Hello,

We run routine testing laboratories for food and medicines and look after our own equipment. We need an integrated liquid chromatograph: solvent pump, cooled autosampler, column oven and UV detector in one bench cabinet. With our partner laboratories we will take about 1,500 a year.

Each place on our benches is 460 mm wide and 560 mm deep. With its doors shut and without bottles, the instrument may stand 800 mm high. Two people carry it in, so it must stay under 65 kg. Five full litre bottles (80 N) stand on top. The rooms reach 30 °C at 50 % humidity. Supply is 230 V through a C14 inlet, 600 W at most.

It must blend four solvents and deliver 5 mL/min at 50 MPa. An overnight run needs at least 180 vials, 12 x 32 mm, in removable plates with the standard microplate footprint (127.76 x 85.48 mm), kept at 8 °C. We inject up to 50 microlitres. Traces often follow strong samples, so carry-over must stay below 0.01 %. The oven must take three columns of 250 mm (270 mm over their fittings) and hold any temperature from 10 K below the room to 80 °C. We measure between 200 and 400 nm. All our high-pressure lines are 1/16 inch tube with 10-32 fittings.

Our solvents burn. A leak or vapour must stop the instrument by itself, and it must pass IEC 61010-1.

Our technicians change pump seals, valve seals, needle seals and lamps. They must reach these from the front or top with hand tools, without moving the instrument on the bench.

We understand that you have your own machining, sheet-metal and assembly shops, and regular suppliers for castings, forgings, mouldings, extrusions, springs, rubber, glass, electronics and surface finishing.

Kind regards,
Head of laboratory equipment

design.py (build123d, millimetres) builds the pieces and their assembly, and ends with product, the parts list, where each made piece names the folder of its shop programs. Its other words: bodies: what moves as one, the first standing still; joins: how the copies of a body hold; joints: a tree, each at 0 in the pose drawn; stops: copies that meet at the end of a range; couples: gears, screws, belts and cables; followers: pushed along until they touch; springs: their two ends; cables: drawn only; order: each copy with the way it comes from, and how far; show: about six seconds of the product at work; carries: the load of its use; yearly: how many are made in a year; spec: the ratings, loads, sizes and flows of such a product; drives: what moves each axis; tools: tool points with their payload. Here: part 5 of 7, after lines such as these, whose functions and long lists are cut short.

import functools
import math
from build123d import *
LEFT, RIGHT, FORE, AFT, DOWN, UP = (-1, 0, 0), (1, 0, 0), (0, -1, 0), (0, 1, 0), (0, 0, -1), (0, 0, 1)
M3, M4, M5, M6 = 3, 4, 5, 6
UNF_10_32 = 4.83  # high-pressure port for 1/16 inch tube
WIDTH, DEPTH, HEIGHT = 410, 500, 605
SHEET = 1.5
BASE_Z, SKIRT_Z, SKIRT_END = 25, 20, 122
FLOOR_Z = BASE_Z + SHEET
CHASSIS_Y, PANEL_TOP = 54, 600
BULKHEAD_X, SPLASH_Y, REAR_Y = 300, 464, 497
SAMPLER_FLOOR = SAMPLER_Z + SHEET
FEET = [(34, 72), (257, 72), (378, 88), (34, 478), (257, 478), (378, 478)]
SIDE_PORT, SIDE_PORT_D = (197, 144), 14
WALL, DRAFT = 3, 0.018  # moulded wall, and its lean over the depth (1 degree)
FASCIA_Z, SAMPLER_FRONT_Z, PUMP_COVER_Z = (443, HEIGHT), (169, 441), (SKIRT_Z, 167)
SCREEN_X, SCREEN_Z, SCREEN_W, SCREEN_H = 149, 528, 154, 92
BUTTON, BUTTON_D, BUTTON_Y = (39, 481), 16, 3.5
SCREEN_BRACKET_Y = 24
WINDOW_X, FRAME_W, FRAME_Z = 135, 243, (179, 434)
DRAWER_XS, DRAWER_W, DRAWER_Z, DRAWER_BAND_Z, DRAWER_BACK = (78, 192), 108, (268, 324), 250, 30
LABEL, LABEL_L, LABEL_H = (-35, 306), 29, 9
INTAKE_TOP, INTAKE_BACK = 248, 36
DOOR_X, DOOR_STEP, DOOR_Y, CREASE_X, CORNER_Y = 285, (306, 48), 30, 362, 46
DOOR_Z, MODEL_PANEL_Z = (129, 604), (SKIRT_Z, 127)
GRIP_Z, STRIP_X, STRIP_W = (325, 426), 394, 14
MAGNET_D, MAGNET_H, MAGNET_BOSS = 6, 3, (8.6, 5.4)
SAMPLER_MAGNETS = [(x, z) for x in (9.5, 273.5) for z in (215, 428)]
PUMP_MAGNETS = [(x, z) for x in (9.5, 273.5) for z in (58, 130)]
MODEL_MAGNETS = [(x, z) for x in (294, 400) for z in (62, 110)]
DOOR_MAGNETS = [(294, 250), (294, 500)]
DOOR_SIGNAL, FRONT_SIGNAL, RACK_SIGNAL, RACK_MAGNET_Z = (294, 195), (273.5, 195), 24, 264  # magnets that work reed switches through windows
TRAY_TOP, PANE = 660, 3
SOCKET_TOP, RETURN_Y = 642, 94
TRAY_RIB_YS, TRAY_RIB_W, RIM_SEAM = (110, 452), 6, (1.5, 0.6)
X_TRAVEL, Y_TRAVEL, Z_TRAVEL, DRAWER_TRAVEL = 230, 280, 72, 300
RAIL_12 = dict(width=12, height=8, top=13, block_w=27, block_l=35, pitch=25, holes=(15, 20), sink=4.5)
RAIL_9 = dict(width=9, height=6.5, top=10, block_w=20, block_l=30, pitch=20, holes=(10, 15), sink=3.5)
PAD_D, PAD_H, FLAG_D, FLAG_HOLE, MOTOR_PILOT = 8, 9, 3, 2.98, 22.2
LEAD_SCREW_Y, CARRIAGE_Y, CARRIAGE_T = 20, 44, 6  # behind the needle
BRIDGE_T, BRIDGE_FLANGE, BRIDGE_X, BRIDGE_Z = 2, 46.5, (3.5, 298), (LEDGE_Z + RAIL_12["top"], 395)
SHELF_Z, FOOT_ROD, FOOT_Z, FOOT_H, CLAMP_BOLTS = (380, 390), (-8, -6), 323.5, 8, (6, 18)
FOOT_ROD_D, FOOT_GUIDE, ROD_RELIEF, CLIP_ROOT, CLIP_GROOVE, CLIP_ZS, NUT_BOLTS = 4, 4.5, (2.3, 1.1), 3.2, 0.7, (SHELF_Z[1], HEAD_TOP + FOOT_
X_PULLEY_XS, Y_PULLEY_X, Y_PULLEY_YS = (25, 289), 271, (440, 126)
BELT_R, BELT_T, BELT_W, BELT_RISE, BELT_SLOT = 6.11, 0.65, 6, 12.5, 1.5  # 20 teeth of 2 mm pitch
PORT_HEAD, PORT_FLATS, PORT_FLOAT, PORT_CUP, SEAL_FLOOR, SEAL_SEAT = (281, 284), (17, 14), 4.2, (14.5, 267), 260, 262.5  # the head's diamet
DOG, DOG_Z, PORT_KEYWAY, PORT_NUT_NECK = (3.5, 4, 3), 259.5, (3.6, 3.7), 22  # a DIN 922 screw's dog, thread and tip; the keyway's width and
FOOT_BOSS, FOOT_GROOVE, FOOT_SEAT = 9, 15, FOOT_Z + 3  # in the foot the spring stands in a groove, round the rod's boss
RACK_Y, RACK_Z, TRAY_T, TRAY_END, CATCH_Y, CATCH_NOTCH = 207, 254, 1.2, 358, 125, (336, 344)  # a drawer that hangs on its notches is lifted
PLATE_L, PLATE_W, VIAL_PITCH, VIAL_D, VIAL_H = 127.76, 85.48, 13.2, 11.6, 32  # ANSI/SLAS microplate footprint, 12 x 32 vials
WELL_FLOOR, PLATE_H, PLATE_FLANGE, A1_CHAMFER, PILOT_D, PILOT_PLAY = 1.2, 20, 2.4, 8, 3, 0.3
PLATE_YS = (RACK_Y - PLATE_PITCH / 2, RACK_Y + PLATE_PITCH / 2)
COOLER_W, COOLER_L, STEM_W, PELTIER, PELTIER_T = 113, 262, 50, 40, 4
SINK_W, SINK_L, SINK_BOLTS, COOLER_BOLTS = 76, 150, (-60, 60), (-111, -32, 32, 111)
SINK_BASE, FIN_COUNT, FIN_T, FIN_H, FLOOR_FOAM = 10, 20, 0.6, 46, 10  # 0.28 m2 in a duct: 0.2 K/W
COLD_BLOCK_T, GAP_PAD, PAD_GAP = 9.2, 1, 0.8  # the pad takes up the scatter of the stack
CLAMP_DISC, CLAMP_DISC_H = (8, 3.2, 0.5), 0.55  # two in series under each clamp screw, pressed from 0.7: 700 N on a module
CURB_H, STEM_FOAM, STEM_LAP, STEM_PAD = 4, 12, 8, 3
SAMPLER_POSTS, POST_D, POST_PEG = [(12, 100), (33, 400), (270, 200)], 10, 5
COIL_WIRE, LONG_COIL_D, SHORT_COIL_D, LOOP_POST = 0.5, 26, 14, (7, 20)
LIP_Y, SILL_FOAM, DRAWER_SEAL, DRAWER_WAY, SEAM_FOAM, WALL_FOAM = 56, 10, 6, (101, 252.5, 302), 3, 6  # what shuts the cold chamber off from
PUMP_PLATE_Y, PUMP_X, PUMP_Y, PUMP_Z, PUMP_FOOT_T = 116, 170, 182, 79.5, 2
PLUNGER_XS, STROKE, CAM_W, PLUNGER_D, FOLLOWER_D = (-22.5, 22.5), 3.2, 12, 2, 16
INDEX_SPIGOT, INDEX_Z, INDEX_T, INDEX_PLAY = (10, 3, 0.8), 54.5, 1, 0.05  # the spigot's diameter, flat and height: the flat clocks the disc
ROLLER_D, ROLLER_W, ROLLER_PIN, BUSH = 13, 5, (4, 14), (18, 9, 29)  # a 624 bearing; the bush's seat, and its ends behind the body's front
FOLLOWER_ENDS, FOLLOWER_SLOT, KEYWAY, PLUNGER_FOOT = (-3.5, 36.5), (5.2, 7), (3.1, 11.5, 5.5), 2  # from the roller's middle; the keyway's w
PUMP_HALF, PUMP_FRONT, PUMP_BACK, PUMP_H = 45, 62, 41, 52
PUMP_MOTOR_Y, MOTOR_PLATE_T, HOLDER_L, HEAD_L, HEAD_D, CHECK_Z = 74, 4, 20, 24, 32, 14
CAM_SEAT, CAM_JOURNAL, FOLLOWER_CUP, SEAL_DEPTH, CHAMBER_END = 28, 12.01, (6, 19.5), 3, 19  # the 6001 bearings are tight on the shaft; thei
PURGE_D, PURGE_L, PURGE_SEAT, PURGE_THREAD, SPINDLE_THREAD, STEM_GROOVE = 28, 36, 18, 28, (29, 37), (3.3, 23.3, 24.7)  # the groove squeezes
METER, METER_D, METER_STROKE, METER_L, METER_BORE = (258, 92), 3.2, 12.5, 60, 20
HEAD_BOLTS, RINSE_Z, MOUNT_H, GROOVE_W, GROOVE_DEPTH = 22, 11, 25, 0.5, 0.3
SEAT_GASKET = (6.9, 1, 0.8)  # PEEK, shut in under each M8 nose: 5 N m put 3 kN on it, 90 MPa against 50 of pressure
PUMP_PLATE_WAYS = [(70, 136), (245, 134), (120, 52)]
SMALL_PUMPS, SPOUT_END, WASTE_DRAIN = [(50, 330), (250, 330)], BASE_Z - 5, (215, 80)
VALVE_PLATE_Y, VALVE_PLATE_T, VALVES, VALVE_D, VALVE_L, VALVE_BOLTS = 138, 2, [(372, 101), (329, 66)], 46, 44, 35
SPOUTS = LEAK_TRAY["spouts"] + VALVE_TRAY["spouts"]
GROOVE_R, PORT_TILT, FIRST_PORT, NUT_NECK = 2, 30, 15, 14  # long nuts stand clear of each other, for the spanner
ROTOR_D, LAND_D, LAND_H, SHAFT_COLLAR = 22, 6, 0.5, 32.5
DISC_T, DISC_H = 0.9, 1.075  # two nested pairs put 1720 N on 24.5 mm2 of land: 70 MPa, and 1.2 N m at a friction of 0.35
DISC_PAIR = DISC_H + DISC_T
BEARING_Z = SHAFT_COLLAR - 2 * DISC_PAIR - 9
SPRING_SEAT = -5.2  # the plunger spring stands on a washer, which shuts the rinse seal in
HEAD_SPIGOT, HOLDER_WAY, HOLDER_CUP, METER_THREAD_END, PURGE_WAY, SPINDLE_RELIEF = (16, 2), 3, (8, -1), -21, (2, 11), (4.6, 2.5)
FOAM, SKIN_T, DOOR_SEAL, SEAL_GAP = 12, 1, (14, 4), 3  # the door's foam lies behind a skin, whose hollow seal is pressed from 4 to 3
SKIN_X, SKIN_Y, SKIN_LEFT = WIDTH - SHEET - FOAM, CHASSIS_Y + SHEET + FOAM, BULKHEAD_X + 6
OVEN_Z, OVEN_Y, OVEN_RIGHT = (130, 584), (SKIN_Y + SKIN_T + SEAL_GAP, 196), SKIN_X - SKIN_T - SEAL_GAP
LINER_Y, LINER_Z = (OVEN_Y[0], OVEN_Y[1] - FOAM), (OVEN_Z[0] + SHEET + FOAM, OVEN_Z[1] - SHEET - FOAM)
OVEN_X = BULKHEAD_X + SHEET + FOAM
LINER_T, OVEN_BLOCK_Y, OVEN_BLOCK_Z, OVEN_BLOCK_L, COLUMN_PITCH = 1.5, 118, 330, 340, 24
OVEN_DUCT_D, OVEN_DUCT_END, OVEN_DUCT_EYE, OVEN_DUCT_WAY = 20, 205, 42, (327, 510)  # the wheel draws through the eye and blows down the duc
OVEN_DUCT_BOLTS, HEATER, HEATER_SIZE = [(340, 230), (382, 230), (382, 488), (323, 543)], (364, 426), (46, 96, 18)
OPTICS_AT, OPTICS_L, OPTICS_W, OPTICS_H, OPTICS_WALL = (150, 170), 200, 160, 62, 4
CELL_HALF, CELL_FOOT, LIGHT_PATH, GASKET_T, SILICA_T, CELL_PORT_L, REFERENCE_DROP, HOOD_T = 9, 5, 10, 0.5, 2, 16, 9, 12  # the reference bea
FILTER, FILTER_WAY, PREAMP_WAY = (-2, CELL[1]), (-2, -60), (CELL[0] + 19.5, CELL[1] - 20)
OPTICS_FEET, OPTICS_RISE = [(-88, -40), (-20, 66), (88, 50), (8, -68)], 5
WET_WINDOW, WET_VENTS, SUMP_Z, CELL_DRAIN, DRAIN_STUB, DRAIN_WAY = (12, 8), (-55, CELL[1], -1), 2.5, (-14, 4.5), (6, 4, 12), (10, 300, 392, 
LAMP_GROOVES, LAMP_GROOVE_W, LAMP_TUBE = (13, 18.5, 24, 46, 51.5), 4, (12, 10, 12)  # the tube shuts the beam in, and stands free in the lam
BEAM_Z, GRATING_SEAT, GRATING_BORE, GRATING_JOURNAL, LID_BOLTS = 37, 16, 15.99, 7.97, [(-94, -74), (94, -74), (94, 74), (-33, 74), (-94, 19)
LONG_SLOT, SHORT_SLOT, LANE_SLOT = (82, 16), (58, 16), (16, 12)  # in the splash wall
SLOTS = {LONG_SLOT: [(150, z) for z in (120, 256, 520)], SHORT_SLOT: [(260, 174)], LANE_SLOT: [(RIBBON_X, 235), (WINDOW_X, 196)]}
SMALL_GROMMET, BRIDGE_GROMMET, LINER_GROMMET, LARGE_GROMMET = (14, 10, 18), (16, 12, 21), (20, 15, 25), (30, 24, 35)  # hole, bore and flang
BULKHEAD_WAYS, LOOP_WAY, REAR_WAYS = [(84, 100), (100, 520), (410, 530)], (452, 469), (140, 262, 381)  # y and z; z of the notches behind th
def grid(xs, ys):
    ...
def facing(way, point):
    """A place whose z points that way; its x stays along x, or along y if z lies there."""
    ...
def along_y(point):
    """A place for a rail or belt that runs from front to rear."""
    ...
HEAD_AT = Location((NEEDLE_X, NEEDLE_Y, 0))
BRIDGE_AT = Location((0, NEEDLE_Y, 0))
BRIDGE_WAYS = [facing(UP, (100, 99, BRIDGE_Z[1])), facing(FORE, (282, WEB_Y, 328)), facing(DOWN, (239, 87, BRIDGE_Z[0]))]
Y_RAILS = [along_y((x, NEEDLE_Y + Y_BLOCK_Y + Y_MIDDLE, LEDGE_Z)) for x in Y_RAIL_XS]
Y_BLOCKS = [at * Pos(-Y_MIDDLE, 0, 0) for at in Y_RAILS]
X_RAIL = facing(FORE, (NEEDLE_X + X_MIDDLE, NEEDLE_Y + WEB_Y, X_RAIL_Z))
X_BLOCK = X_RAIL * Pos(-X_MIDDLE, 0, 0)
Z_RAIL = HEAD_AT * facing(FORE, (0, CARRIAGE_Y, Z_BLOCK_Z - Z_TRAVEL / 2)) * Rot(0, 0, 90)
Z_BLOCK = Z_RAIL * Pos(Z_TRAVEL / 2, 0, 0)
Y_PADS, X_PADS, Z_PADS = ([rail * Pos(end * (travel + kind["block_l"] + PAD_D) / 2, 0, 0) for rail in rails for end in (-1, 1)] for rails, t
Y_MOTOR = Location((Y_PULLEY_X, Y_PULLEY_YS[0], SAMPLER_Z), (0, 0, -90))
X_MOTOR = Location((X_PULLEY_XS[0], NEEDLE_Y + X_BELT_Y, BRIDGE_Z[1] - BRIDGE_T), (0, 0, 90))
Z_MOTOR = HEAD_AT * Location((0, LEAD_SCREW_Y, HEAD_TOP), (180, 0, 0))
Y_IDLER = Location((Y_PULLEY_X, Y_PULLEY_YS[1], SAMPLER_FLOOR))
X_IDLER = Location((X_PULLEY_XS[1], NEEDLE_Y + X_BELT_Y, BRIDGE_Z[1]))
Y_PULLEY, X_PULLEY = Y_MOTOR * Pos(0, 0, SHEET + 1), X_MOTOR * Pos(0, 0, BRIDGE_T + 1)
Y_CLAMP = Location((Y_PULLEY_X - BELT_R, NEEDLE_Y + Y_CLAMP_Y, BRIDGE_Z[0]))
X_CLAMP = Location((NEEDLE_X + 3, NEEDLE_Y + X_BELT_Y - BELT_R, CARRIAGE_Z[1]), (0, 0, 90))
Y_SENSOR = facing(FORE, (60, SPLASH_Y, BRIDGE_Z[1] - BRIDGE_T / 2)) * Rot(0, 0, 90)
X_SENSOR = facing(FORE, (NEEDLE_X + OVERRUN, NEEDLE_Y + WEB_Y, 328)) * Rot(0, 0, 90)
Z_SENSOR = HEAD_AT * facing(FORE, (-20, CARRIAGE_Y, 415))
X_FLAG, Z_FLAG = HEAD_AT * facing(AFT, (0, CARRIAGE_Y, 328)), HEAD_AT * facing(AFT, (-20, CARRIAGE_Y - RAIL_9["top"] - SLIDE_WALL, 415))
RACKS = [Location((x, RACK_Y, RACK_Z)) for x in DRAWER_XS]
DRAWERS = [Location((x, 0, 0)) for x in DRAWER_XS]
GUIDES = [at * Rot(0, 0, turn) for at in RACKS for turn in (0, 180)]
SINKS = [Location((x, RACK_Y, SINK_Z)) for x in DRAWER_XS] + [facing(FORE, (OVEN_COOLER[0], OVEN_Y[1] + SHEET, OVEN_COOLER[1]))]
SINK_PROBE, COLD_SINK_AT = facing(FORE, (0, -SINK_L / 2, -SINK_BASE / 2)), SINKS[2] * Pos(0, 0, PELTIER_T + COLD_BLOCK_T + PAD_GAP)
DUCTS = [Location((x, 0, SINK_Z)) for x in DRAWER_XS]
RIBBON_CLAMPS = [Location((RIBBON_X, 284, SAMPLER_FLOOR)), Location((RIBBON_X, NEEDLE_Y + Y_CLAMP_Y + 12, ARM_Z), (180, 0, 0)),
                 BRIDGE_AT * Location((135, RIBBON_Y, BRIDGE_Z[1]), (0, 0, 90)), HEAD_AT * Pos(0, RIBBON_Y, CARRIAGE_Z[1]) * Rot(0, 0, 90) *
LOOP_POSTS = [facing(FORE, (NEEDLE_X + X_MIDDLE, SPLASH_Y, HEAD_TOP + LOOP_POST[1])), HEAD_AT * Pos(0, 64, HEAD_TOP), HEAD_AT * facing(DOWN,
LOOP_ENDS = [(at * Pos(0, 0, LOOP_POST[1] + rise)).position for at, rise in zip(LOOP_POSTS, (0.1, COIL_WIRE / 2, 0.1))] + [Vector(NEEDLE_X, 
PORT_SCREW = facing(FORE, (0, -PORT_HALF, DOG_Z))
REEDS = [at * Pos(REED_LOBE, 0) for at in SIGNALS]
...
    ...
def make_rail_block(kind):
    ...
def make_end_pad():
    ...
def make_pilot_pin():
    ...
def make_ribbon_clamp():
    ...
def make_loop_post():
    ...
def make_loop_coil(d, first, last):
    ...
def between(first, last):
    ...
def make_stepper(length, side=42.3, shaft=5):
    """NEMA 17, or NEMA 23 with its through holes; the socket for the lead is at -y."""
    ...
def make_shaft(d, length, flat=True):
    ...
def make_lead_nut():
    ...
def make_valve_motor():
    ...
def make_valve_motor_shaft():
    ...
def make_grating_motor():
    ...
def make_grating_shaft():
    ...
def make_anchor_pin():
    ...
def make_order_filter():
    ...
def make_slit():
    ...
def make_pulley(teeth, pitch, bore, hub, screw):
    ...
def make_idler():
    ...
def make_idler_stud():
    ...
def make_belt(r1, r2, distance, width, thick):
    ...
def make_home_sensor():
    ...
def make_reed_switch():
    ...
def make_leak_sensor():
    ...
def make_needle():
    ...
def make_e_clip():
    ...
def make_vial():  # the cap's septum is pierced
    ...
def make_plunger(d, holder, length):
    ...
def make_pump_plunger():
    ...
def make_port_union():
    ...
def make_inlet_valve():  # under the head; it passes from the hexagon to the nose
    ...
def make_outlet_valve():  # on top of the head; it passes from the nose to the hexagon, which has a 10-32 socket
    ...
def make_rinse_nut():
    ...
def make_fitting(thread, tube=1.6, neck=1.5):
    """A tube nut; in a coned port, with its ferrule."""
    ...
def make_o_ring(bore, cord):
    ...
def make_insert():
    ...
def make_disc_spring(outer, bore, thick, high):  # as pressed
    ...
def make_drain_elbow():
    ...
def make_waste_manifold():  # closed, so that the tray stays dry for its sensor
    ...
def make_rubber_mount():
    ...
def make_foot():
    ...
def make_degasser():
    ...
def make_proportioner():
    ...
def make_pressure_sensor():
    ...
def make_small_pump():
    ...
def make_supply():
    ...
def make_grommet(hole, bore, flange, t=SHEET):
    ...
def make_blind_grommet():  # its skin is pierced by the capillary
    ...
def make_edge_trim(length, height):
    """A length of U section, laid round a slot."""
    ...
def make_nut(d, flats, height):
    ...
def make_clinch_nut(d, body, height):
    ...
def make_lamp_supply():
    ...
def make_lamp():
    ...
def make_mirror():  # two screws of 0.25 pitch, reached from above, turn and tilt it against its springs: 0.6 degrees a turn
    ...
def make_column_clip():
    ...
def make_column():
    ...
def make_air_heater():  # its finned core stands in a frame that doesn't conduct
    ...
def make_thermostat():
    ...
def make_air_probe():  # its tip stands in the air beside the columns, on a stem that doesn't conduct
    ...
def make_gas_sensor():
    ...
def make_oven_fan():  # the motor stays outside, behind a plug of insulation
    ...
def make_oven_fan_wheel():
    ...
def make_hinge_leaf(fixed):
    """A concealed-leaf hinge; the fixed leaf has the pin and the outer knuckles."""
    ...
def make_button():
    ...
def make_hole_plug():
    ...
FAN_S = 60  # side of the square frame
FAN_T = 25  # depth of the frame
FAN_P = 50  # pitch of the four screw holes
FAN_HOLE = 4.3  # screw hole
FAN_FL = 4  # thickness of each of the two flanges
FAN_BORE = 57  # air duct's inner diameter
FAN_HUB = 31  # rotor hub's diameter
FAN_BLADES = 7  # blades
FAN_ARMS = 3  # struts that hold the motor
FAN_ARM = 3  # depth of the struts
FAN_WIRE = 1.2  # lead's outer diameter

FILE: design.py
def make_fan_frame():
    with BuildPart() as frame:
        with BuildSketch(Plane.XY, Plane.XY.offset(FAN_T - FAN_FL)):
            RectangleRounded(FAN_S, FAN_S, (FAN_S - FAN_P) * 0.42)
        extrude(amount=FAN_FL)
        with Locations((0, 0, FAN_T / 2)):
            Cylinder(FAN_S / 2 - 0.2, FAN_T)
            Cylinder(FAN_BORE / 2, FAN_T, mode=Mode.SUBTRACT)
        with Locations((0, 0, FAN_ARM / 2)):
            Cylinder(FAN_HUB / 2, FAN_ARM)  # motor's base, with the circuit board inside
        reach = (FAN_BORE + 1 - FAN_HUB) / 2 + 1
        for k in range(FAN_ARMS):
            with Locations(Location((0, 0, 0), (0, 0, 360 / FAN_ARMS * k - 90)) * Location((FAN_HUB / 2 - 1 + reach / 2, 0, FAN_ARM / 2))):
                Box(reach, 2 * FAN_WIRE + 1.4, FAN_ARM)
        with Locations(*[(x, y, FAN_T / 2) for x in (-FAN_P / 2, FAN_P / 2) for y in (-FAN_P / 2, FAN_P / 2)]):
            Cylinder(FAN_HOLE / 2, FAN_T, mode=Mode.SUBTRACT)
        with Locations((0, -FAN_HUB / 2 + 1 - FAN_S / 2, FAN_WIRE / 2)):
            Box(2 * FAN_WIRE + 0.1, FAN_S, FAN_WIRE + 0.1, mode=Mode.SUBTRACT)  # the leads' channel, out through the flange
    return frame.part


def make_fan_rotor():
    low, high = FAN_ARM + 0.4, FAN_T - 0.5
    tall, tip = high - low - 0.8, FAN_BORE / 2 - 0.012 * FAN_S - 0.1
    with BuildPart() as blade:
        for r, lean in ((FAN_HUB / 2 - 0.6, 48), (tip + 2, 28)):
            c, s = math.cos(math.radians(lean)), math.sin(math.radians(lean))
            half = tall / s / 2 * 0.94
            with BuildSketch(Plane((r, 0, (low + high) / 2), (0, c, s), (1, 0, 0))):
                with BuildLine():
                    ThreePointArc((-half, 0), (0, half * 0.14 + 0.5 + FAN_S / 150), (half, 0))
                    ThreePointArc((half, 0), (0, half * 0.14), (-half, 0))
                make_face()
        loft()
        with Locations((0, 0, (low + high) / 2)):
            Cylinder(tip, high - low, mode=Mode.INTERSECT)
    with BuildPart() as rotor:
        with Locations((0, 0, (low + high) / 2)):
            Cylinder(FAN_HUB / 2, high - low)
        fillet(rotor.edges().group_by(Axis.Z)[-1], FAN_HUB * 0.04)
        for k in range(FAN_BLADES):
            add(blade.part.rotate(Axis.Z, 360 / FAN_BLADES * k))
    return rotor.part


def make_fan_leads():
    start, end = -FAN_HUB / 2 + 0.9, -FAN_S / 2 - 12
    with BuildPart() as leads:
        with Locations(*[Location((x, (start + end) / 2, FAN_WIRE / 2), (90, 0, 0)) for x in (-FAN_WIRE / 2, FAN_WIRE / 2)]):
            Cylinder(FAN_WIRE / 2 - 0.02, start - end)
    return leads.part


THRUST_BALL_BEARING_BORE = 12  # bore of the shaft washer
THRUST_BALL_BEARING_OD = 26  # outside diameter of the housing washer
THRUST_BALL_BEARING_H = 9  # height
THRUST_BALL_BEARING_HB = 13  # bore of the housing washer, clear of the shaft
THRUST_BALL_BEARING_R = 0.3  # smallest corner radius of the washers
THRUST_BALL_BEARING_BALL = 4.762  # ball diameter
THRUST_BALL_BEARING_N = 11  # balls


def thrust_ball_bearing_helper(bore, outside):
    with BuildPart() as washer:
        Cylinder(outside / 2, (THRUST_BALL_BEARING_H - 0.55 * THRUST_BALL_BEARING_BALL) / 2, align=(Align.CENTER, Align.CENTER, Align.MIN))
        Cylinder(bore / 2, THRUST_BALL_BEARING_H, mode=Mode.SUBTRACT)
        fillet(washer.edges().filter_by(GeomType.CIRCLE).group_by(Axis.Z)[0], THRUST_BALL_BEARING_R)
        with Locations((0, 0, THRUST_BALL_BEARING_H / 2 + 0.02 * THRUST_BALL_BEARING_BALL - 0.02)):
            Torus((THRUST_BALL_BEARING_BORE + THRUST_BALL_BEARING_OD) / 4, 0.52 * THRUST_BALL_BEARING_BALL, mode=Mode.SUBTRACT)  # the groove that the balls run in
    return washer.part


def make_thrust_ball_bearing_housing_washer():
    return thrust_ball_bearing_helper(THRUST_BALL_BEARING_HB, THRUST_BALL_BEARING_OD)


def make_thrust_ball_bearing_balls():
    with BuildPart() as balls:
        Cylinder((THRUST_BALL_BEARING_BORE + THRUST_BALL_BEARING_OD) / 4 + 0.58 * THRUST_BALL_BEARING_BALL, 0.35 * THRUST_BALL_BEARING_BALL)  # the cage
        Cylinder((THRUST_BALL_BEARING_BORE + THRUST_BALL_BEARING_OD) / 4 - 0.58 * THRUST_BALL_BEARING_BALL, THRUST_BALL_BEARING_H, mode=Mode.SUBTRACT)
        with PolarLocations((THRUST_BALL_BEARING_BORE + THRUST_BALL_BEARING_OD) / 4, THRUST_BALL_BEARING_N):
            Sphere(THRUST_BALL_BEARING_BALL / 2)
    return Pos(0, 0, THRUST_BALL_BEARING_H / 2) * balls.part


def make_thrust_ball_bearing_shaft_washer():
    return Location((0, 0, THRUST_BALL_BEARING_H), (180, 0, 0)) * thrust_ball_bearing_helper(THRUST_BALL_BEARING_BORE, THRUST_BALL_BEARING_OD - 0.2)


IEC_INLET_SWITCH_W = 31  # overall width
IEC_INLET_SWITCH_H = 51.5  # overall height
IEC_INLET_SWITCH_CORE = 31  # width of the flange without its screw lugs
IEC_INLET_SWITCH_T = 3  # flange thickness
IEC_INLET_SWITCH_CUT_W = 27.5  # cut-out width
IEC_INLET_SWITCH_CUT_H = 47.5  # cut-out height
IEC_INLET_SWITCH_CUT_R = 2  # largest corner radius of the cut-out
IEC_INLET_SWITCH_SCREWS = []  # screws from the middle, along x; none if it snaps in
IEC_INLET_SWITCH_SCREW = 3.4  # screw hole, countersunk for M3
IEC_INLET_SWITCH_CLIPS = [-1, 1]  # sides with a snap, -1 and 1; none if it is screwed
IEC_INLET_SWITCH_PANEL = 1.5  # panel thickness (snap-in: exact, screwed: the most)
IEC_INLET_SWITCH_INLET_Y = -13.5  # middle of the inlet from the middle of the cut-out
IEC_INLET_SWITCH_FUSE_Y = [0.3]  # middle of the fuse drawer; none without a fuse
IEC_INLET_SWITCH_SWITCH_Y = 14  # middle of the switch
IEC_INLET_SWITCH_TILT = 9  # the rocker's tilt to either side
IEC_INLET_SWITCH_BEHIND = 24  # depth of the body behind the panel's outside
IEC_INLET_SWITCH_TAB = 4.8  # tab width, 0.8 thick
IEC_INLET_SWITCH_TAB_L = 8  # tab length


def make_iec_inlet_switch_inlet():
    floor = IEC_INLET_SWITCH_T - 16.5  # the pins stand on it
    with BuildPart() as inlet:
        with BuildSketch():
            RectangleRounded(IEC_INLET_SWITCH_CORE, IEC_INLET_SWITCH_H, 2)
            for x in IEC_INLET_SWITCH_SCREWS:
                with Locations((x, 0)):
                    Circle(IEC_INLET_SWITCH_W / 2 - abs(x))
            make_hull()
        extrude(amount=IEC_INLET_SWITCH_T)
        with BuildSketch():
            RectangleRounded(IEC_INLET_SWITCH_CUT_W - 0.4, IEC_INLET_SWITCH_CUT_H - 0.4, IEC_INLET_SWITCH_CUT_R + 0.3)
        extrude(amount=-IEC_INLET_SWITCH_BEHIND)
        with BuildSketch(Plane.XY.offset(IEC_INLET_SWITCH_T)):
            with Locations((0, IEC_INLET_SWITCH_INLET_Y)):
                Polygon((-12.3, -8.3), (12.3, -8.3), (12.3, 3.3), (7.3, 8.3), (-7.3, 8.3), (-12.3, 3.3), align=None)
        extrude(amount=-16.5, mode=Mode.SUBTRACT)
        with Locations((-7, IEC_INLET_SWITCH_INLET_Y - 2, floor - 0.5), (7, IEC_INLET_SWITCH_INLET_Y - 2, floor - 0.5), (0, IEC_INLET_SWITCH_INLET_Y + 2, floor - 0.5)):
            Box(2, 4, 15.5, align=(Align.CENTER, Align.CENTER, Align.MIN))
        with Locations((-7, IEC_INLET_SWITCH_INLET_Y - 2, -IEC_INLET_SWITCH_BEHIND), (7, IEC_INLET_SWITCH_INLET_Y - 2, -IEC_INLET_SWITCH_BEHIND), (0, IEC_INLET_SWITCH_INLET_Y + 2, -IEC_INLET_SWITCH_BEHIND), *[(x, IEC_INLET_SWITCH_SWITCH_Y + y, -IEC_INLET_SWITCH_BEHIND) for x in (-4, 4) for y in (-3.5, 3.5)]):
            Box(0.8, IEC_INLET_SWITCH_TAB, 2 * IEC_INLET_SWITCH_TAB_L)
        with Locations((0, IEC_INLET_SWITCH_SWITCH_Y, IEC_INLET_SWITCH_T)):
            Box(19.2, 13, 18, mode=Mode.SUBTRACT)  # the rocker's well
        for x in IEC_INLET_SWITCH_SCREWS:
            with Locations((x, 0, IEC_INLET_SWITCH_T)):
                CounterSinkHole(IEC_INLET_SWITCH_SCREW / 2, 3.2)
        for side in IEC_INLET_SWITCH_CLIPS:  # snaps that spring out behind the panel
            with BuildSketch(Plane.XZ):
                Polygon((side * (IEC_INLET_SWITCH_CUT_W / 2 - 0.5), -IEC_INLET_SWITCH_PANEL - 0.1), (side * (IEC_INLET_SWITCH_CUT_W / 2 + 1), -IEC_INLET_SWITCH_PANEL - 0.1), (side * (IEC_INLET_SWITCH_CUT_W / 2 - 0.5), -IEC_INLET_SWITCH_PANEL - 7), align=None)
            extrude(amount=4, both=True)
        for y in IEC_INLET_SWITCH_FUSE_Y:
            with BuildSketch(Plane.XY.offset(IEC_INLET_SWITCH_T)):
                with Locations((0, y)):
                    Rectangle(24, 8)
                    Rectangle(23, 7, mode=Mode.SUBTRACT)
                with Locations((0, y - 3)):
                    Rectangle(7, 2)  # notch to pull the drawer out
            extrude(amount=-1.5, mode=Mode.SUBTRACT)
    return inlet.part


def make_iec_inlet_switch_rocker():
    with BuildPart() as rocker:
        with BuildSketch(Plane.XZ):
            Polygon((-8.8, 3.2), (0, 1.8), (8.8, 3.2), (8.2, -3), (-8.2, -3), align=None)
        extrude(amount=6.3, both=True)
    return rocker.part.moved(Location((0, IEC_INLET_SWITCH_SWITCH_Y, IEC_INLET_SWITCH_T - 1), (0, -IEC_INLET_SWITCH_TILT, 0)))


def seats_of(name):
    return [seat for s in SCREWS.values() if s["name"] == name for seat in s["seats"]]


def all_screws(name):
    return [seat * make_screw(name) for seat in seats_of(name)]


VIALS = [(DRAWER_XS[1] + k * VIAL_PITCH, PLATE_YS[0] + row * VIAL_PITCH) for row in (-4, -3) for k in (-2.5, -1.5, -0.5, 0.5, 1.5, 2.5)]
CAM_AT = PUMP_AT * facing(RIGHT, (0, 0, 0))

DISC_STACK = [(UP, SHAFT_COLLAR - 2 * DISC_PAIR, (0, DISC_T)), (DOWN, SHAFT_COLLAR, (DISC_T, 0))]
SHORT_PINS = [Z_FLAG] + [at * Pos(*p, SHAFT_COLLAR) for at in VALVE_ATS for p in DRIVE_PINS] + [at * VALVE_STOPS[k] for end, at in enumerate(VALVE_ATS, 1) for k in (0, end)] + LAMP_PINS
VALVE_NUTS = [VALVE_ATS[0] * p for p in INJECTION_PORTS] + [VALVE_ATS[1] * p for p in SELECTOR_PORTS[:3] + SELECTOR_PORTS[5:]]
UNIT_PORTS = ((PURGE_AT, PURGE_PORTS), (MIXER_AT, [MIXER_PORT]), (CELL_AT, CELL_PORTS), (HEAD_AT, PORT_NUTS[1:]), (Location(), [at * Pos(0, 0, 21) for at in CHECKS[0:4:2]]))  # the last are the pump's outlets
FITTINGS, SPARE_PORTS = [at * p for at, places in UNIT_PORTS for p in places], [VALVE_ATS[1] * p for p in SELECTOR_PORTS[3:5]]
RINSE_NUTS = [at * facing(way, (0, way[1] * 19, RINSE_Z)) for at in CYLINDERS for way in (AFT, FORE)]
GASKET_SEATS = [*CHECKS, MIXER_AT * MIXER_SEAT * Pos(0, 0, -CARTRIDGE_L - SEAT_GASKET[2]), MIXER_AT * MIXER_SEAT]
MAGNETS = [facing(FORE, (x, CHASSIS_Y, z)) for x, z in SAMPLER_MAGNETS + PUMP_MAGNETS + MODEL_MAGNETS + DOOR_MAGNETS] + [facing(AFT, (x, TRAY_END, RACK_MAGNET_Z)) for x in DRAWER_XS]
MAGNETS += [facing(FORE, (x, CHASSIS_Y, z)) for x, z in (DOOR_SIGNAL, FRONT_SIGNAL)] + [facing(AFT, (x + RACK_SIGNAL, TRAY_END, RACK_MAGNET_Z)) for x in DRAWER_XS]
GROMMETS = [facing(FORE, (x, PUMP_PLATE_Y, z)) for x, z in PUMP_PLATE_WAYS] + [OPTICS * Pos(*PREAMP_WAY, OPTICS_H + 2 * SHEET), *PROBE_WAYS, OPTICS * Pos(*FILTER_WAY, OPTICS_H + SHEET)]
TRIMS = {size: [facing(AFT, (x, SPLASH_Y + SHEET, z)) for x, z in spots] for size, spots in SLOTS.items()}
CLINCH_NUTS = [seat * facing(DOWN, (0, 0, -depth)) for name, depth in (("rack reeds", 3 + SHEET), ("index sensor", 2.5 + SHEET), ("cell cover", 2 * SHEET)) for seat in SCREWS[name]["seats"]]
CELL_STACKS = [CELL_AT * face * Pos(0, 0, LIGHT_PATH / 2 - CELL_HALF) for face in CELL_FACES]
SPACERS = [seat * Pos(0, 0, -22 - LINER_T) for seat in SCREWS["oven block"]["seats"]] + [seat * Pos(0, 0, -SKIN_T - FOAM) for seat in SCREWS["door skin"]["seats"]]
PROBES = [at * PROBE for at in RACKS] + [at * SINK_PROBE for at in SINKS]
CLAMP_DISCS = [seat * facing(way, (0, 0, z)) for name in ("coolers", "cold sink") for way, z in ((UP, -2 * CLAMP_DISC_H), (DOWN, 0)) for seat in SCREWS[name]["seats"]]

if __name__ == "__main__":
    assembly = Compound(children=[
        Location() * make_base(),  # Base-1
        *[Pos(x, y, BASE_Z) * make_foot() for x, y in FEET],  # Foot
        *[Pos(x, y, FLOOR_Z) * make_clinch_nut(M4, 7.9, 2) for x, y in FEET],  # Clinch nut
        *[at * make_clinch_nut(M3, 6.3, 1.5) for at in CLINCH_NUTS],  # Small clinch nut
        Location() * make_bulkhead(),  # Bulkhead-1
        Location() * make_left_panel(),  # Left panel-1
        facing(RIGHT, (SHEET, 0, 0)) * make_chamber_lining(),  # Chamber lining-1
        Location() * make_right_panel(),  # Right panel-1
        Location() * make_panel_bracket(),  # Panel bracket-1
        *[at * make_grille() for at in GRILLES],  # Grille
        *[at * make_hole_plug() for at in (facing(RIGHT, (WIDTH, *SIDE_PORT)), ADJUSTER_PLUG)],  # Hole plug
        Location() * make_rear_panel(),  # Rear panel-1
        Location() * make_board_cover(),  # Board cover-1
        Location() * make_top_plate(),  # Top plate-1
        Location() * make_lamp_cover(),  # Lamp cover-1
        Location() * make_lower_deck(),  # Lower deck-1
        Location() * make_upper_deck(),  # Upper deck-1
        Location() * make_splash_wall(),  # Splash wall-1
        *[at * make_edge_trim(*LONG_SLOT) for at in TRIMS[LONG_SLOT]],  # Long edge trim
        *[at * make_edge_trim(*SHORT_SLOT) for at in TRIMS[SHORT_SLOT]],  # Short edge trim
        *[at * make_edge_trim(*LANE_SLOT) for at in [*TRIMS[LANE_SLOT], OVEN_DUCT_AT * Pos(*OVEN_DUCT_WAY, LINER_T)]],  # Lane edge trim
        *[at * make_grommet(*SMALL_GROMMET) for at in GROMMETS],  # Grommet
        *[facing(RIGHT, (BULKHEAD_X + SHEET, y, z)) * make_grommet(*LARGE_GROMMET) for y, z in BULKHEAD_WAYS],  # Large grommet
        facing(RIGHT, (BULKHEAD_X + SHEET, *LOOP_WAY)) * make_blind_grommet(),  # Blind grommet-1
        *[BRIDGE_AT * at * make_grommet(*BRIDGE_GROMMET, BRIDGE_T) for at in BRIDGE_WAYS],  # Bridge grommet
        facing(RIGHT, (OVEN_X + LINER_T, *BULKHEAD_WAYS[1])) * make_grommet(*LINER_GROMMET),  # Liner grommet-1
        Location() * make_fascia(),  # Fascia-1
        SCREEN_AT * Pos(0, 0, -WALL - 8) * make_box(170, 108, 8),  # Touch screen-1
        Location() * make_screen_bracket(),  # Screen bracket-1
        facing(FORE, (SCREEN_X, SCREEN_BRACKET_Y, SCREEN_Z + 2)) * make_screen_pad(),  # Screen pad-1
        LIGHT_AT * make_light_bar(),  # Light bar-1
        LIGHT_AT * Pos(0, 0, -2) * make_box(180, 6, 2),  # Light strip-1
        BUTTON_AT * make_button(),  # Power button-1
        BUTTON_AT * facing(DOWN, (0, 0, -WALL)) * make_nut(BUTTON_D, 19, 3),  # Button nut-1
        Location() * make_sampler_front(),  # Sampler front-1
        Location() * make_window_frame(),  # Window frame-1
        facing(FORE, (WINDOW_X, WALL + PANE, 0)) * make_window(),  # Window-1
        Location() * make_intake(),  # Intake-1
        Pos(0, 0, INTAKE_TOP - SILL_FOAM) * make_sill_foam(),  # Sill foam-1
        facing(FORE, (0, DRAWER_BACK + DRAWER_SEAL - 0.3, 0)) * make_drawer_seal(),  # Drawer seal-1
        Pos(0, 0, DRAWER_Z[1] + 1) * make_transom(),  # Transom-1
        facing(FORE, (0, LIP_Y, 0)) * make_lintel_foam(),  # Lintel foam-1
        Pos(0, 0, FASCIA_Z[0] - SEAM_FOAM) * make_seam_foam(),  # Seam foam-1
        facing(FORE, (0, SPLASH_Y, 0)) * make_wall_foam(),  # Wall foam-1
        Location() * make_pump_cover(),  # Pump cover-1
        Location() * make_model_panel(),  # Model panel-1
        Location((STRIP_X, STRIP_Y, MODEL_PANEL_Z[0] + 0.5), (0, 0, CORNER_TURN)) * make_panel_strip(),  # Panel strip-1
        *[at * make_ring(MAGNET_D, 0, MAGNET_H) for at in MAGNETS],  # Magnet
        Location() * make_oven_door(),  # Oven door-1
        Location((DOOR_STEP[0] + 1, DOOR_Y, GRIP_Z[0])) * make_door_grip(),  # Door grip-1
        Location((STRIP_X, STRIP_Y, DOOR_Z[0] + 0.5), (0, 0, CORNER_TURN)) * make_door_strip(),  # Door strip-1
        Location() * make_door_side(),  # Door side-1
        facing(FORE, (0, SKIN_Y, 0)) * make_door_foam(),  # Door foam-1
        facing(RIGHT, (SKIN_X, 0, 0)) * make_door_side_foam(),  # Door side foam-1
        Location() * make_door_skin(),  # Door skin-1
        Location() * make_door_seal(),  # Door seal-1
        *[at * make_hinge_leaf(True) for at in HINGES],  # Fixed hinge leaf
        *[at * make_hinge_leaf(False) for at in HINGES],  # Door hinge leaf
        Location() * make_basin(),  # Basin-1
        Location() * make_tray_front(),  # Tray front-1
        *[seat * Pos(0, 0, -WALL) * make_insert() for seat in SCREWS["tray wall"]["seats"]],  # Insert
        *[facing(RIGHT, (x, RETURN_Y, HEIGHT)) * make_tray_side() for x in (0, WIDTH - PANE)],  # Tray side
        *[Pos(x, 0, SOCKET_TOP) * make_tray_rib() for x in (PANE, WIDTH - PANE - TRAY_RIB_W)],  # Tray rib
        facing(FORE, (PANE, DEPTH, HEIGHT)) * make_tray_rear(),  # Tray rear-1
        *[at * make_guard_rail() for at in GUARD_RAILS],  # Guard rail
        Location() * make_sampler_frame(),  # Sampler frame-1
        *[Pos(*spot) * make_sampler_post() for spot in SAMPLER_POSTS],  # Sampler post
        Location() * make_floor_foam(),  # Floor foam-1
        Location() * make_ceiling_foam(),  # Ceiling foam-1
        *[at * make_air_duct() for at in DUCTS],  # Air duct
        *[seat * Pos(0, 0, -SHEET - FLOOR_FOAM) * make_ring(6, 3.2, FLOOR_FOAM) for name in ("sinks", "ducts") for seat in SCREWS[name]["seats"]],  # Sink spacer
        *[at * make_heat_sink() for at in SINKS],  # Heat sink
        *[at * make_box(PELTIER, PELTIER, PELTIER_T) for at in SINKS],  # Peltier module
        Location() * make_drip_tray(),  # Drip tray-1
        Location() * make_drain_channel(),  # Drain channel-1
        *[at * Pos(0, y, SAMPLER_FLOOR - RACK_Z) * make_ring(8, 3.2, 2.5) for at in RACKS for y in COOLER_BOLTS[::3]],  # Cooler spacer
        *[at * make_cooling_block() for at in RACKS],  # Cooling block
        *[at * Pos(0, 0, COOLER_SECTION[1][1] - STEM_FOAM) * make_stem_foam() for at in RACKS],  # Stem foam
        *[Pos(x, RACK_Y, SAMPLER_FLOOR) * make_stem_pad() for x in DRAWER_XS],  # Stem pad
        *[at * Pos(0, 0, -12) * make_ring(3, 0, 12) for at in PROBES],  # Temperature probe
        *[at * make_rack_guide() for at in GUIDES],  # Rack guide
        *[at * CATCHES[k % 2] * make_ring(2, 0, 6) for k, at in enumerate(GUIDES)],  # Catch pin
        Location() * make_rack_stop(),  # Rack stop-1
        *[at * make_reed_switch() for at in REEDS],  # Reed switch
        HEAD_AT * make_port_block(),  # Port block-1
        HEAD_AT * make_injection_port(),  # Injection port-1
        HEAD_AT * make_needle_seal(),  # Needle seal-1
        HEAD_AT * PORT_SCREW * make_guide_screw(),  # Guide screw-1
        HEAD_AT * PORT_NUTS[0] * make_fitting(UNF_10_32, neck=PORT_NUT_NECK),  # Port nut-1
        HEAD_AT * Pos(0, 0, PORT_CUP[1]) * make_port_spring(),  # Port spring-1
        *[at * make_drawer_tray() for at in DRAWERS],  # Drawer tray
        *[at * Pos(*spot, RACK_Z) * make_pilot_pin() for at in DRAWERS for spot in PILOTS],  # Pilot pin
        *[at * make_drawer_front() for at in DRAWERS],  # Drawer front
        *[at * facing(FORE, (LABEL[0], WALL + 1.2, LABEL[1])) * make_drawer_label() for at in DRAWERS],  # Drawer label
        *[facing(FORE, (x, DRAWER_BACK, 0)) * make_drawer_band() for x in DRAWER_XS],  # Drawer band
        *[Pos(x, y, RACK_Z + TRAY_T) * make_vial_plate() for x, y in grid(DRAWER_XS, PLATE_YS)],  # Vial plate
        *[Pos(x, y, RACK_Z + TRAY_T + WELL_FLOOR) * make_vial() for x, y in VIALS],  # Vial
        *[at * make_rail(RAIL_12, Y_TRAVEL) for at in Y_RAILS],  # Y rail
        *[at * make_rail_block(RAIL_12) for at in Y_BLOCKS],  # Y block
        X_RAIL * make_rail(RAIL_12, X_TRAVEL),  # X rail-1
        X_BLOCK * make_rail_block(RAIL_12),  # X block-1
        Z_RAIL * make_rail(RAIL_9, Z_TRAVEL),  # Z rail-1
        Z_BLOCK * make_rail_block(RAIL_9),  # Z block-1
        *[at * make_end_pad() for at in Y_PADS + X_PADS + Z_PADS],  # End pad
        Y_MOTOR * make_stepper(40),  # Y motor-1
        Y_MOTOR * make_shaft(5, 24),  # Y motor shaft-1
        X_MOTOR * make_stepper(34),  # X motor-1
        X_MOTOR * make_shaft(5, 24),  # X motor shaft-1
        Z_MOTOR * make_stepper(34, shaft=6),  # Z motor-1
        Z_MOTOR * make_shaft(6, 130, False),  # Lead screw-1
        HEAD_AT * Pos(0, LEAD_SCREW_Y) * make_lead_nut(),  # Lead nut-1
        *[at * make_pulley(20, 2, 5, 16, "y pulley") for at in (Y_PULLEY, X_PULLEY)],  # Gantry pulley
        *[at * make_idler_stud() for at in (Y_IDLER, X_IDLER)],  # Idler stud
        *[at * make_idler() for at in (Y_IDLER, X_IDLER)],  # Idler
        Y_IDLER * along_y((0, 0, BELT_RISE)) * make_belt(BELT_R, BELT_R, Y_PULLEY_YS[0] - Y_PULLEY_YS[1], BELT_W, BELT_T),  # Y belt-1
        X_IDLER * Location((0, 0, BELT_RISE), (0, 0, 180)) * make_belt(BELT_R, BELT_R, X_PULLEY_XS[1] - X_PULLEY_XS[0], BELT_W, BELT_T),  # X belt-1
        Y_CLAMP * make_y_belt_clamp(),  # Y belt clamp-1
        X_CLAMP * make_x_belt_clamp(),  # X belt clamp-1
        Location() * make_ribbon_arm(),  # Ribbon arm-1
        *[at * make_ribbon_clamp() for at in RIBBON_CLAMPS],  # Ribbon clamp
        *[at * make_loop_post() for at in LOOP_POSTS],  # Loop post
        between(*LOOP_ENDS[:2]) * make_loop_coil(LONG_COIL_D, *LOOP_ENDS[:2]),  # Long coil-1
        between(*LOOP_ENDS[2:]) * make_loop_coil(SHORT_COIL_D, *LOOP_ENDS[2:]),  # Short coil-1
        *[at * make_home_sensor() for at in (Y_SENSOR, X_SENSOR, Z_SENSOR, INDEX_SENSOR)],  # Home sensor
        BRIDGE_AT * make_bridge(),  # Bridge-1
        HEAD_AT * make_carriage(),  # Carriage-1
        HEAD_AT * make_head_plate(),  # Head plate-1
        HEAD_AT * make_needle_slide(),  # Needle slide-1
        *[at * make_ring(FLAG_D, 0, 14) for at in (X_FLAG, METER_AT * METER_PIN)],  # Long pin
        *[at * make_ring(FLAG_D, 0, 10) for at in SHORT_PINS],  # Short pin
        HEAD_AT * make_needle(),  # Needle-1
        HEAD_AT * Pos(*FOOT_ROD) * make_foot_rod(),  # Foot rod-1
        *[HEAD_AT * Pos(*FOOT_ROD, z) * make_e_clip() for z in CLIP_ZS],  # E-clip
        HEAD_AT * Pos(*FOOT_ROD, FOOT_SEAT) * make_foot_spring(),  # Foot spring-1
        HEAD_AT * make_vial_foot(),  # Vial foot-1
        Location() * make_pump_plate(),  # Pump plate-1
        Location() * make_leak_tray(),  # Leak tray-1
        Location() * make_valve_tray(),  # Valve tray-1
        *[Pos(*spot, SPOUT_END) * make_drain_elbow() for spot in SPOUTS],  # Drain elbow
        Pos(*WASTE_DRAIN) * make_waste_manifold(),  # Waste manifold-1
        *[at * make_leak_sensor() for at in LEAK_SENSORS],  # Leak sensor
        *[at * make_rubber_mount() for at in MOUNTS],  # Rubber mount
        Location() * make_pump_foot(),  # Pump foot-1
        PUMP_AT * make_pump_body(),  # Pump body-1
        CAM_AT * make_camshaft(),  # Camshaft-1
        *[CAM_AT * Pos(0, 0, z) * make_ring(28, 17.2, 8) for z in (-PUMP_HALF, PUMP_HALF - 8)],  # Cam bearing outer
        *[CAM_AT * Pos(0, 0, z) * make_ring(17.1, 12, 8) for z in (-PUMP_HALF, PUMP_HALF - 8)],  # Cam bearing inner
        PUMP_AT * make_motor_plate(),  # Motor plate-1
        PUMP_AT * make_bearing_cap(),  # Bearing cap-1

        CAM_AT * Pos(0, 0, INDEX_Z) * make_index_disc(),  # Index disc-1
        CAM_AT * Pos(0, 0, INDEX_Z + INDEX_T) * make_ring(12, 4.3, 1),  # Index washer-1
        PUMP_MOTOR * make_stepper(56, 56.4, 8),  # Pump motor-1
        PUMP_MOTOR * make_shaft(8, 21),  # Pump motor shaft-1
        PUMP_PULLEY * make_pulley(20, 3, 8, 19, "pump pulley"),  # Pump pulley-1
        CAM_PULLEY * make_pulley(60, 3, 10, 22, "cam pulley"),  # Cam pulley-1
        CAM_PULLEY * Pos(0, 0, 13) * make_belt(28.27, 9.17, PUMP_MOTOR_Y, 9, 1.2),  # Pump belt-1
        *[at * make_follower() for at in FOLLOWERS],  # Follower
        *[at * Pos(0, 0, -BUSH[2]) * make_ring(BUSH[0], FOLLOWER_D + 0.02, BUSH[2] - BUSH[1]) for at in CYLINDERS],  # Follower bush
        *[at * make_ring(FLAG_D, 0, 24) for at in KEY_PINS],  # Key pin
        *[at * ROLLER_AXIS * Pos(0, 0, -ROLLER_PIN[1] / 2) * make_ring(ROLLER_PIN[0], 0, ROLLER_PIN[1]) for at in FOLLOWERS],  # Roller pin
        *[at * ROLLER_AXIS * Pos(0, 0, -ROLLER_W / 2) * make_ring(ROLLER_D, 7, ROLLER_W) for at in FOLLOWERS],  # Roller outer
        *[at * ROLLER_AXIS * Pos(0, 0, -ROLLER_W / 2) * make_ring(6.9, ROLLER_PIN[0], ROLLER_W) for at in FOLLOWERS],  # Roller inner
        *[at * Pos(0, 0, FOLLOWER_CUP[1]) * make_pump_plunger() for at in FOLLOWERS],  # Plunger
        *[at * Pos(0, 0, FOLLOWER_CUP[1] + PLUNGER_FOOT) * make_plunger_spring() for at in FOLLOWERS],  # Plunger spring
        *[at * make_head_holder() for at in CYLINDERS],  # Head holder
        *[at * Pos(0, 0, HOLDER_CUP[1] - 3) * make_ring(HOLDER_CUP[0], PLUNGER_D, 3) for at in CYLINDERS],  # Rinse seal
        *[at * Pos(0, 0, SPRING_SEAT) * make_ring(15, 5.3, 1.2) for at in CYLINDERS],  # Seal washer
        *[at * make_pump_head() for at in PUMP_HEADS],  # Pump head
        *[at * Pos(0, 0, -0.5) * make_ring(PLUNGER_D + 4, PLUNGER_D, 3.5) for at in PUMP_HEADS],  # Plunger seal
        *[at * Pos(0, 0, -2) * make_ring(PLUNGER_D + 3.95, PLUNGER_D + 0.05, 1.5) for at in PUMP_HEADS],  # Backup ring
        *[at * make_inlet_valve() for at in CHECKS[1:4:2]],  # Inlet valve
        *[at * make_outlet_valve() for at in CHECKS[0:4:2]],  # Outlet valve
        *[at * make_ring(*SEAT_GASKET) for at in GASKET_SEATS],  # Seat gasket
        *[at * make_rinse_nut() for at in RINSE_NUTS],  # Rinse nut
        *[at * make_fitting(UNF_10_32, neck=NUT_NECK) for at in VALVE_NUTS],  # Long nut
        *[at * make_fitting(UNF_10_32) for at in FITTINGS],  # Capillary nut
        *[at * make_fitting(UNF_10_32, 0) for at in SPARE_PORTS],  # Port plug
        DEGASSER_AT * make_degasser(),  # Degasser-1
        PROPORTIONER_AT * make_proportioner(),  # Proportioning valve-1
        SENSOR_AT * make_pressure_sensor(),  # Pressure sensor-1
        PURGE_AT * make_purge_body(),  # Purge body-1
        PURGE_AT * make_purge_spindle(),  # Purge spindle-1
        PURGE_AT * Pos(0, 0, PURGE_SEAT) * make_ring(4.9, 1.5, 1),  # Purge seat-1
        PURGE_AT * Pos(0, 0, sum(STEM_GROOVE[1:]) / 2) * make_o_ring(3.2, 1),  # Stem seal-1
        MIXER_AT * make_mixer(),  # Mixer-1
        MIXER_AT * MIXER_SEAT * Pos(0, 0, -CARTRIDGE_L) * make_ring(6.9, 1, CARTRIDGE_L),  # Mixer cartridge-1
        Pos(*SMALL_PUMPS[0], FLOOR_Z) * make_small_pump(),  # Vacuum pump-1
        Pos(*SMALL_PUMPS[1], FLOOR_Z) * make_small_pump(),  # Rinse pump-1
        METER_AT * make_metering_body(),  # Metering body-1
        METER_AT * make_metering_slide(),  # Metering slide-1
        METER_AT * Pos(0, 0, -11) * make_plunger(METER_D, 0.8, 28.5),  # Metering plunger-1
        METER_AT * make_metering_head(),  # Metering head-1
        METER_AT * Pos(0, 0, -2) * make_ring(METER_D + 4, METER_D, 5),  # Metering seal-1
        *[at * make_port_union() for at in [*CHECKS[4:], MIXER_AT * MIXER_SEAT]],  # Port union
        METER_MOTOR * make_stepper(48, shaft=6),  # Metering motor-1
        METER_MOTOR * make_shaft(M6, 25, False),  # Metering screw-1
        Location() * make_valve_plate(),  # Valve plate-1
        *[at * Pos(0, 0, -VALVE_PLATE_T) * make_valve_motor() for at in VALVE_ATS],  # Valve motor
        *[at * Pos(0, 0, -VALVE_PLATE_T) * make_valve_motor_shaft() for at in VALVE_ATS],  # Valve motor shaft
        *[at * CROSS_PIN * make_ring(FLAG_D, 0, 18) for at in VALVE_ATS],  # Cross pin
        *[at * make_valve_housing() for at in VALVE_ATS],  # Valve housing
        *[at * Pos(0, 0, BEARING_Z) * make_thrust_ball_bearing_housing_washer() for at in VALVE_ATS],  # Thrust bearing
        *[at * Pos(0, 0, BEARING_Z) * make_thrust_ball_bearing_balls() for at in VALVE_ATS],  # Thrust balls
        *[at * Pos(0, 0, BEARING_Z) * make_thrust_ball_bearing_shaft_washer() for at in VALVE_ATS],  # Thrust washer
        *[at * facing(way, (0, 0, z)) * Pos(0, 0, nested) * make_disc_spring(25, 12.2, DISC_T, DISC_H) for at in VALVE_ATS for way, z, pair in DISC_STACK for nested in pair],  # Disc spring
        *[at * make_valve_shaft() for at in VALVE_ATS],  # Valve shaft
        VALVE_ATS[0] * make_injection_rotor(),  # Injection rotor-1
        VALVE_ATS[1] * make_selector_rotor(),  # Selector rotor-1
        VALVE_ATS[0] * make_injection_stator(),  # Injection stator-1
        VALVE_ATS[1] * make_selector_stator(),  # Selector stator-1
        Location() * make_oven_case(),  # Oven case-1
        Location() * make_oven_liner(),  # Oven liner-1
        facing(RIGHT, (BULKHEAD_X + SHEET, 0, 0)) * make_side_foam(),  # Side foam-1
        facing(FORE, (0, OVEN_Y[1], 0)) * make_back_foam(),  # Back foam-1
        *[Pos(0, 0, z) * make_shelf_foam() for z in (LINER_Z[0] - FOAM, LINER_Z[1])],  # Shelf foam
        *[at * Pos(0, 0, PELTIER_T) * make_cold_block() for at in SINKS],  # Cold block
        *[at * Pos(0, 0, PELTIER_T + COLD_BLOCK_T) * make_box(PELTIER, PELTIER, GAP_PAD) for at in SINKS],  # Gap pad
        *[at * make_disc_spring(*CLAMP_DISC, CLAMP_DISC_H) for at in CLAMP_DISCS],  # Clamp spring
        COLD_SINK_AT * make_cold_sink(),  # Cold sink-1
        SINKS[2] * make_fan_shroud(),  # Fan shroud-1
        Location() * make_oven_tray(),  # Oven tray-1
        OVEN_FAN_AT * make_oven_fan(),  # Oven fan-1
        OVEN_FAN_AT * make_oven_fan_wheel(),  # Oven fan wheel-1
        OVEN_BLOCK_AT * make_oven_block(),  # Oven block-1
        HEATER_AT * make_air_heater(),  # Air heater-1
        OVEN_DUCT_AT * make_oven_duct(),  # Oven duct-1
        *[OVEN_DUCT_AT * Pos(*spot, -OVEN_DUCT_D) * make_ring(6, 3.2, OVEN_DUCT_D) for spot in OVEN_DUCT_BOLTS],  # Duct spacer
        THERMOSTAT_AT * make_thermostat(),  # Thermostat-1
        AIR_PROBE_AT * make_air_probe(),  # Air probe-1
        *[at * make_gas_sensor() for at in (GAS_SENSOR_AT, CHAMBER_GAS_AT)],  # Gas sensor
        *[at * make_column_clip() for at in CLIPS],  # Column clip
        OVEN_BLOCK_AT * facing(AFT, (0, 0, 17)) * make_column(),  # Column-1
        *[at * make_ring(6, 3.2, 12) for at in SPACERS],  # Spacer
        *[at * make_fan_frame() for at in FANS],  # Fan
        *[at * make_fan_leads() for at in FANS],  # Fan leads
        *[at * make_fan_rotor() for at in FANS],  # Fan rotor
        *[at * Pos(*corner, FAN_FL) * make_ring(6, 3.2, FAN_T - 2 * FAN_FL) for at in FANS for corner in FAN_BOLTS],  # Fan sleeve
        *[seat * facing(DOWN, (0, 0, -SHEET - FAN_T)) * make_nut(M3, 5.5, 2.4) for seat in SCREWS["rear fan"]["seats"]],  # Fan nut
        OPTICS * make_optical_housing(),  # Optical housing-1
        OPTICS * make_optics_lid(),  # Optics lid-1
        OPTICS * make_cell_cover(),  # Cell cover-1
        LAMP_AT * make_lamp(),  # Lamp-1
        LAMP_HOUSE_AT * make_lamp_house(),  # Lamp house-1
        LAMP_HOUSE_AT * Pos(0, 0, OPTICS_WALL) * make_lamp_foot(),  # Lamp foot-1
        OPTICS * LAMP_PORT * make_ring(*LAMP_TUBE),  # Lamp tube-1
        *[OPTICS * Pos(*spot, -OPTICS_RISE) * make_ring(8, 3.2, OPTICS_RISE) for spot in OPTICS_FEET],  # Optics spacer
        MIRROR_AT * make_mirror(),  # Mirror-1
        SLIT_AT * make_slit_plate(),  # Slit plate-1
        SLIT_AT * facing(FORE, (0, 0, BEAM_Z - OPTICS_WALL)) * make_slit(),  # Slit-1
        SLIT_AT * facing(FORE, (0, SHEET, 0)) * make_slit_seal(),  # Slit seal-1
        FILTER_AT * make_order_filter(),  # Order filter-1
        *[GRATING_AT * Pos(0, 0, z) * make_ring(16, 10.3, 5) for z in (-10, -5)],  # Grating bearing outer
        *[GRATING_AT * Pos(0, 0, z) * make_ring(10.2, 8, 5) for z in (-10, -5)],  # Grating bearing inner
        GRATING_AT * make_grating_column(),  # Grating column-1
        GRATING_AT * make_sine_lever(),  # Sine lever-1
        *[at * make_anchor_pin() for at in ANCHORS],  # Anchor pin
        between(*HOOKS) * make_lever_spring(),  # Lever spring-1
        GRATING_AT * facing(RIGHT, (GRATING_FACE, 0, BEAM_Z - GRATING_SEAT)) * make_box(25, 25, 5),  # Grating-1
        GRATING_MOTOR * make_grating_motor(),  # Grating motor-1
        GRATING_MOTOR * make_grating_shaft(),  # Grating motor shaft-1
        CELL_AT * make_flow_cell(),  # Flow cell-1
        *[at * make_ring(7.6, 2, GASKET_T + 0.1) for at in CELL_STACKS],  # Cell gasket
        *[at * Pos(0, 0, GASKET_T + SILICA_T - 0.2) * make_ring(7.6, 4, 2) for at in CELL_STACKS],  # Cell cushion
        *[at * Pos(0, 0, GASKET_T) * make_ring(8, 0, SILICA_T) for at in CELL_STACKS],  # Cell window
        *[CELL_AT * face * make_window_plate() for face in CELL_FACES],  # Window plate
        CELL_AT * CELL_FACES[1] * Pos(0, 0, SHEET) * make_diode_hood(),  # Diode hood-1
        *[at * make_ring(FLAG_D, 0, 8) for at in DOWELS],  # Cell dowel
        CELL_AT * CELL_FACES[0] * Pos(0, 0, SHEET) * make_splitter_holder(),  # Splitter holder-1
        CELL_AT * CELL_FACES[0] * Pos(0, 0, SHEET + 0.1) * make_beam_splitter(),  # Beam splitter-1
        OPTICS * WET_PORT * make_ring(WET_WINDOW[0], 0, SILICA_T),  # Exit window-1
        OPTICS * DRAIN_PORT * make_ring(*DRAIN_STUB),  # Drain stub-1
        PREAMP_AT * make_preamp_board(),  # Preamp board-1
        LAMP_SUPPLY_AT * make_lamp_supply(),  # Lamp supply-1
        SUPPLY_AT * make_supply(),  # Power supply-1
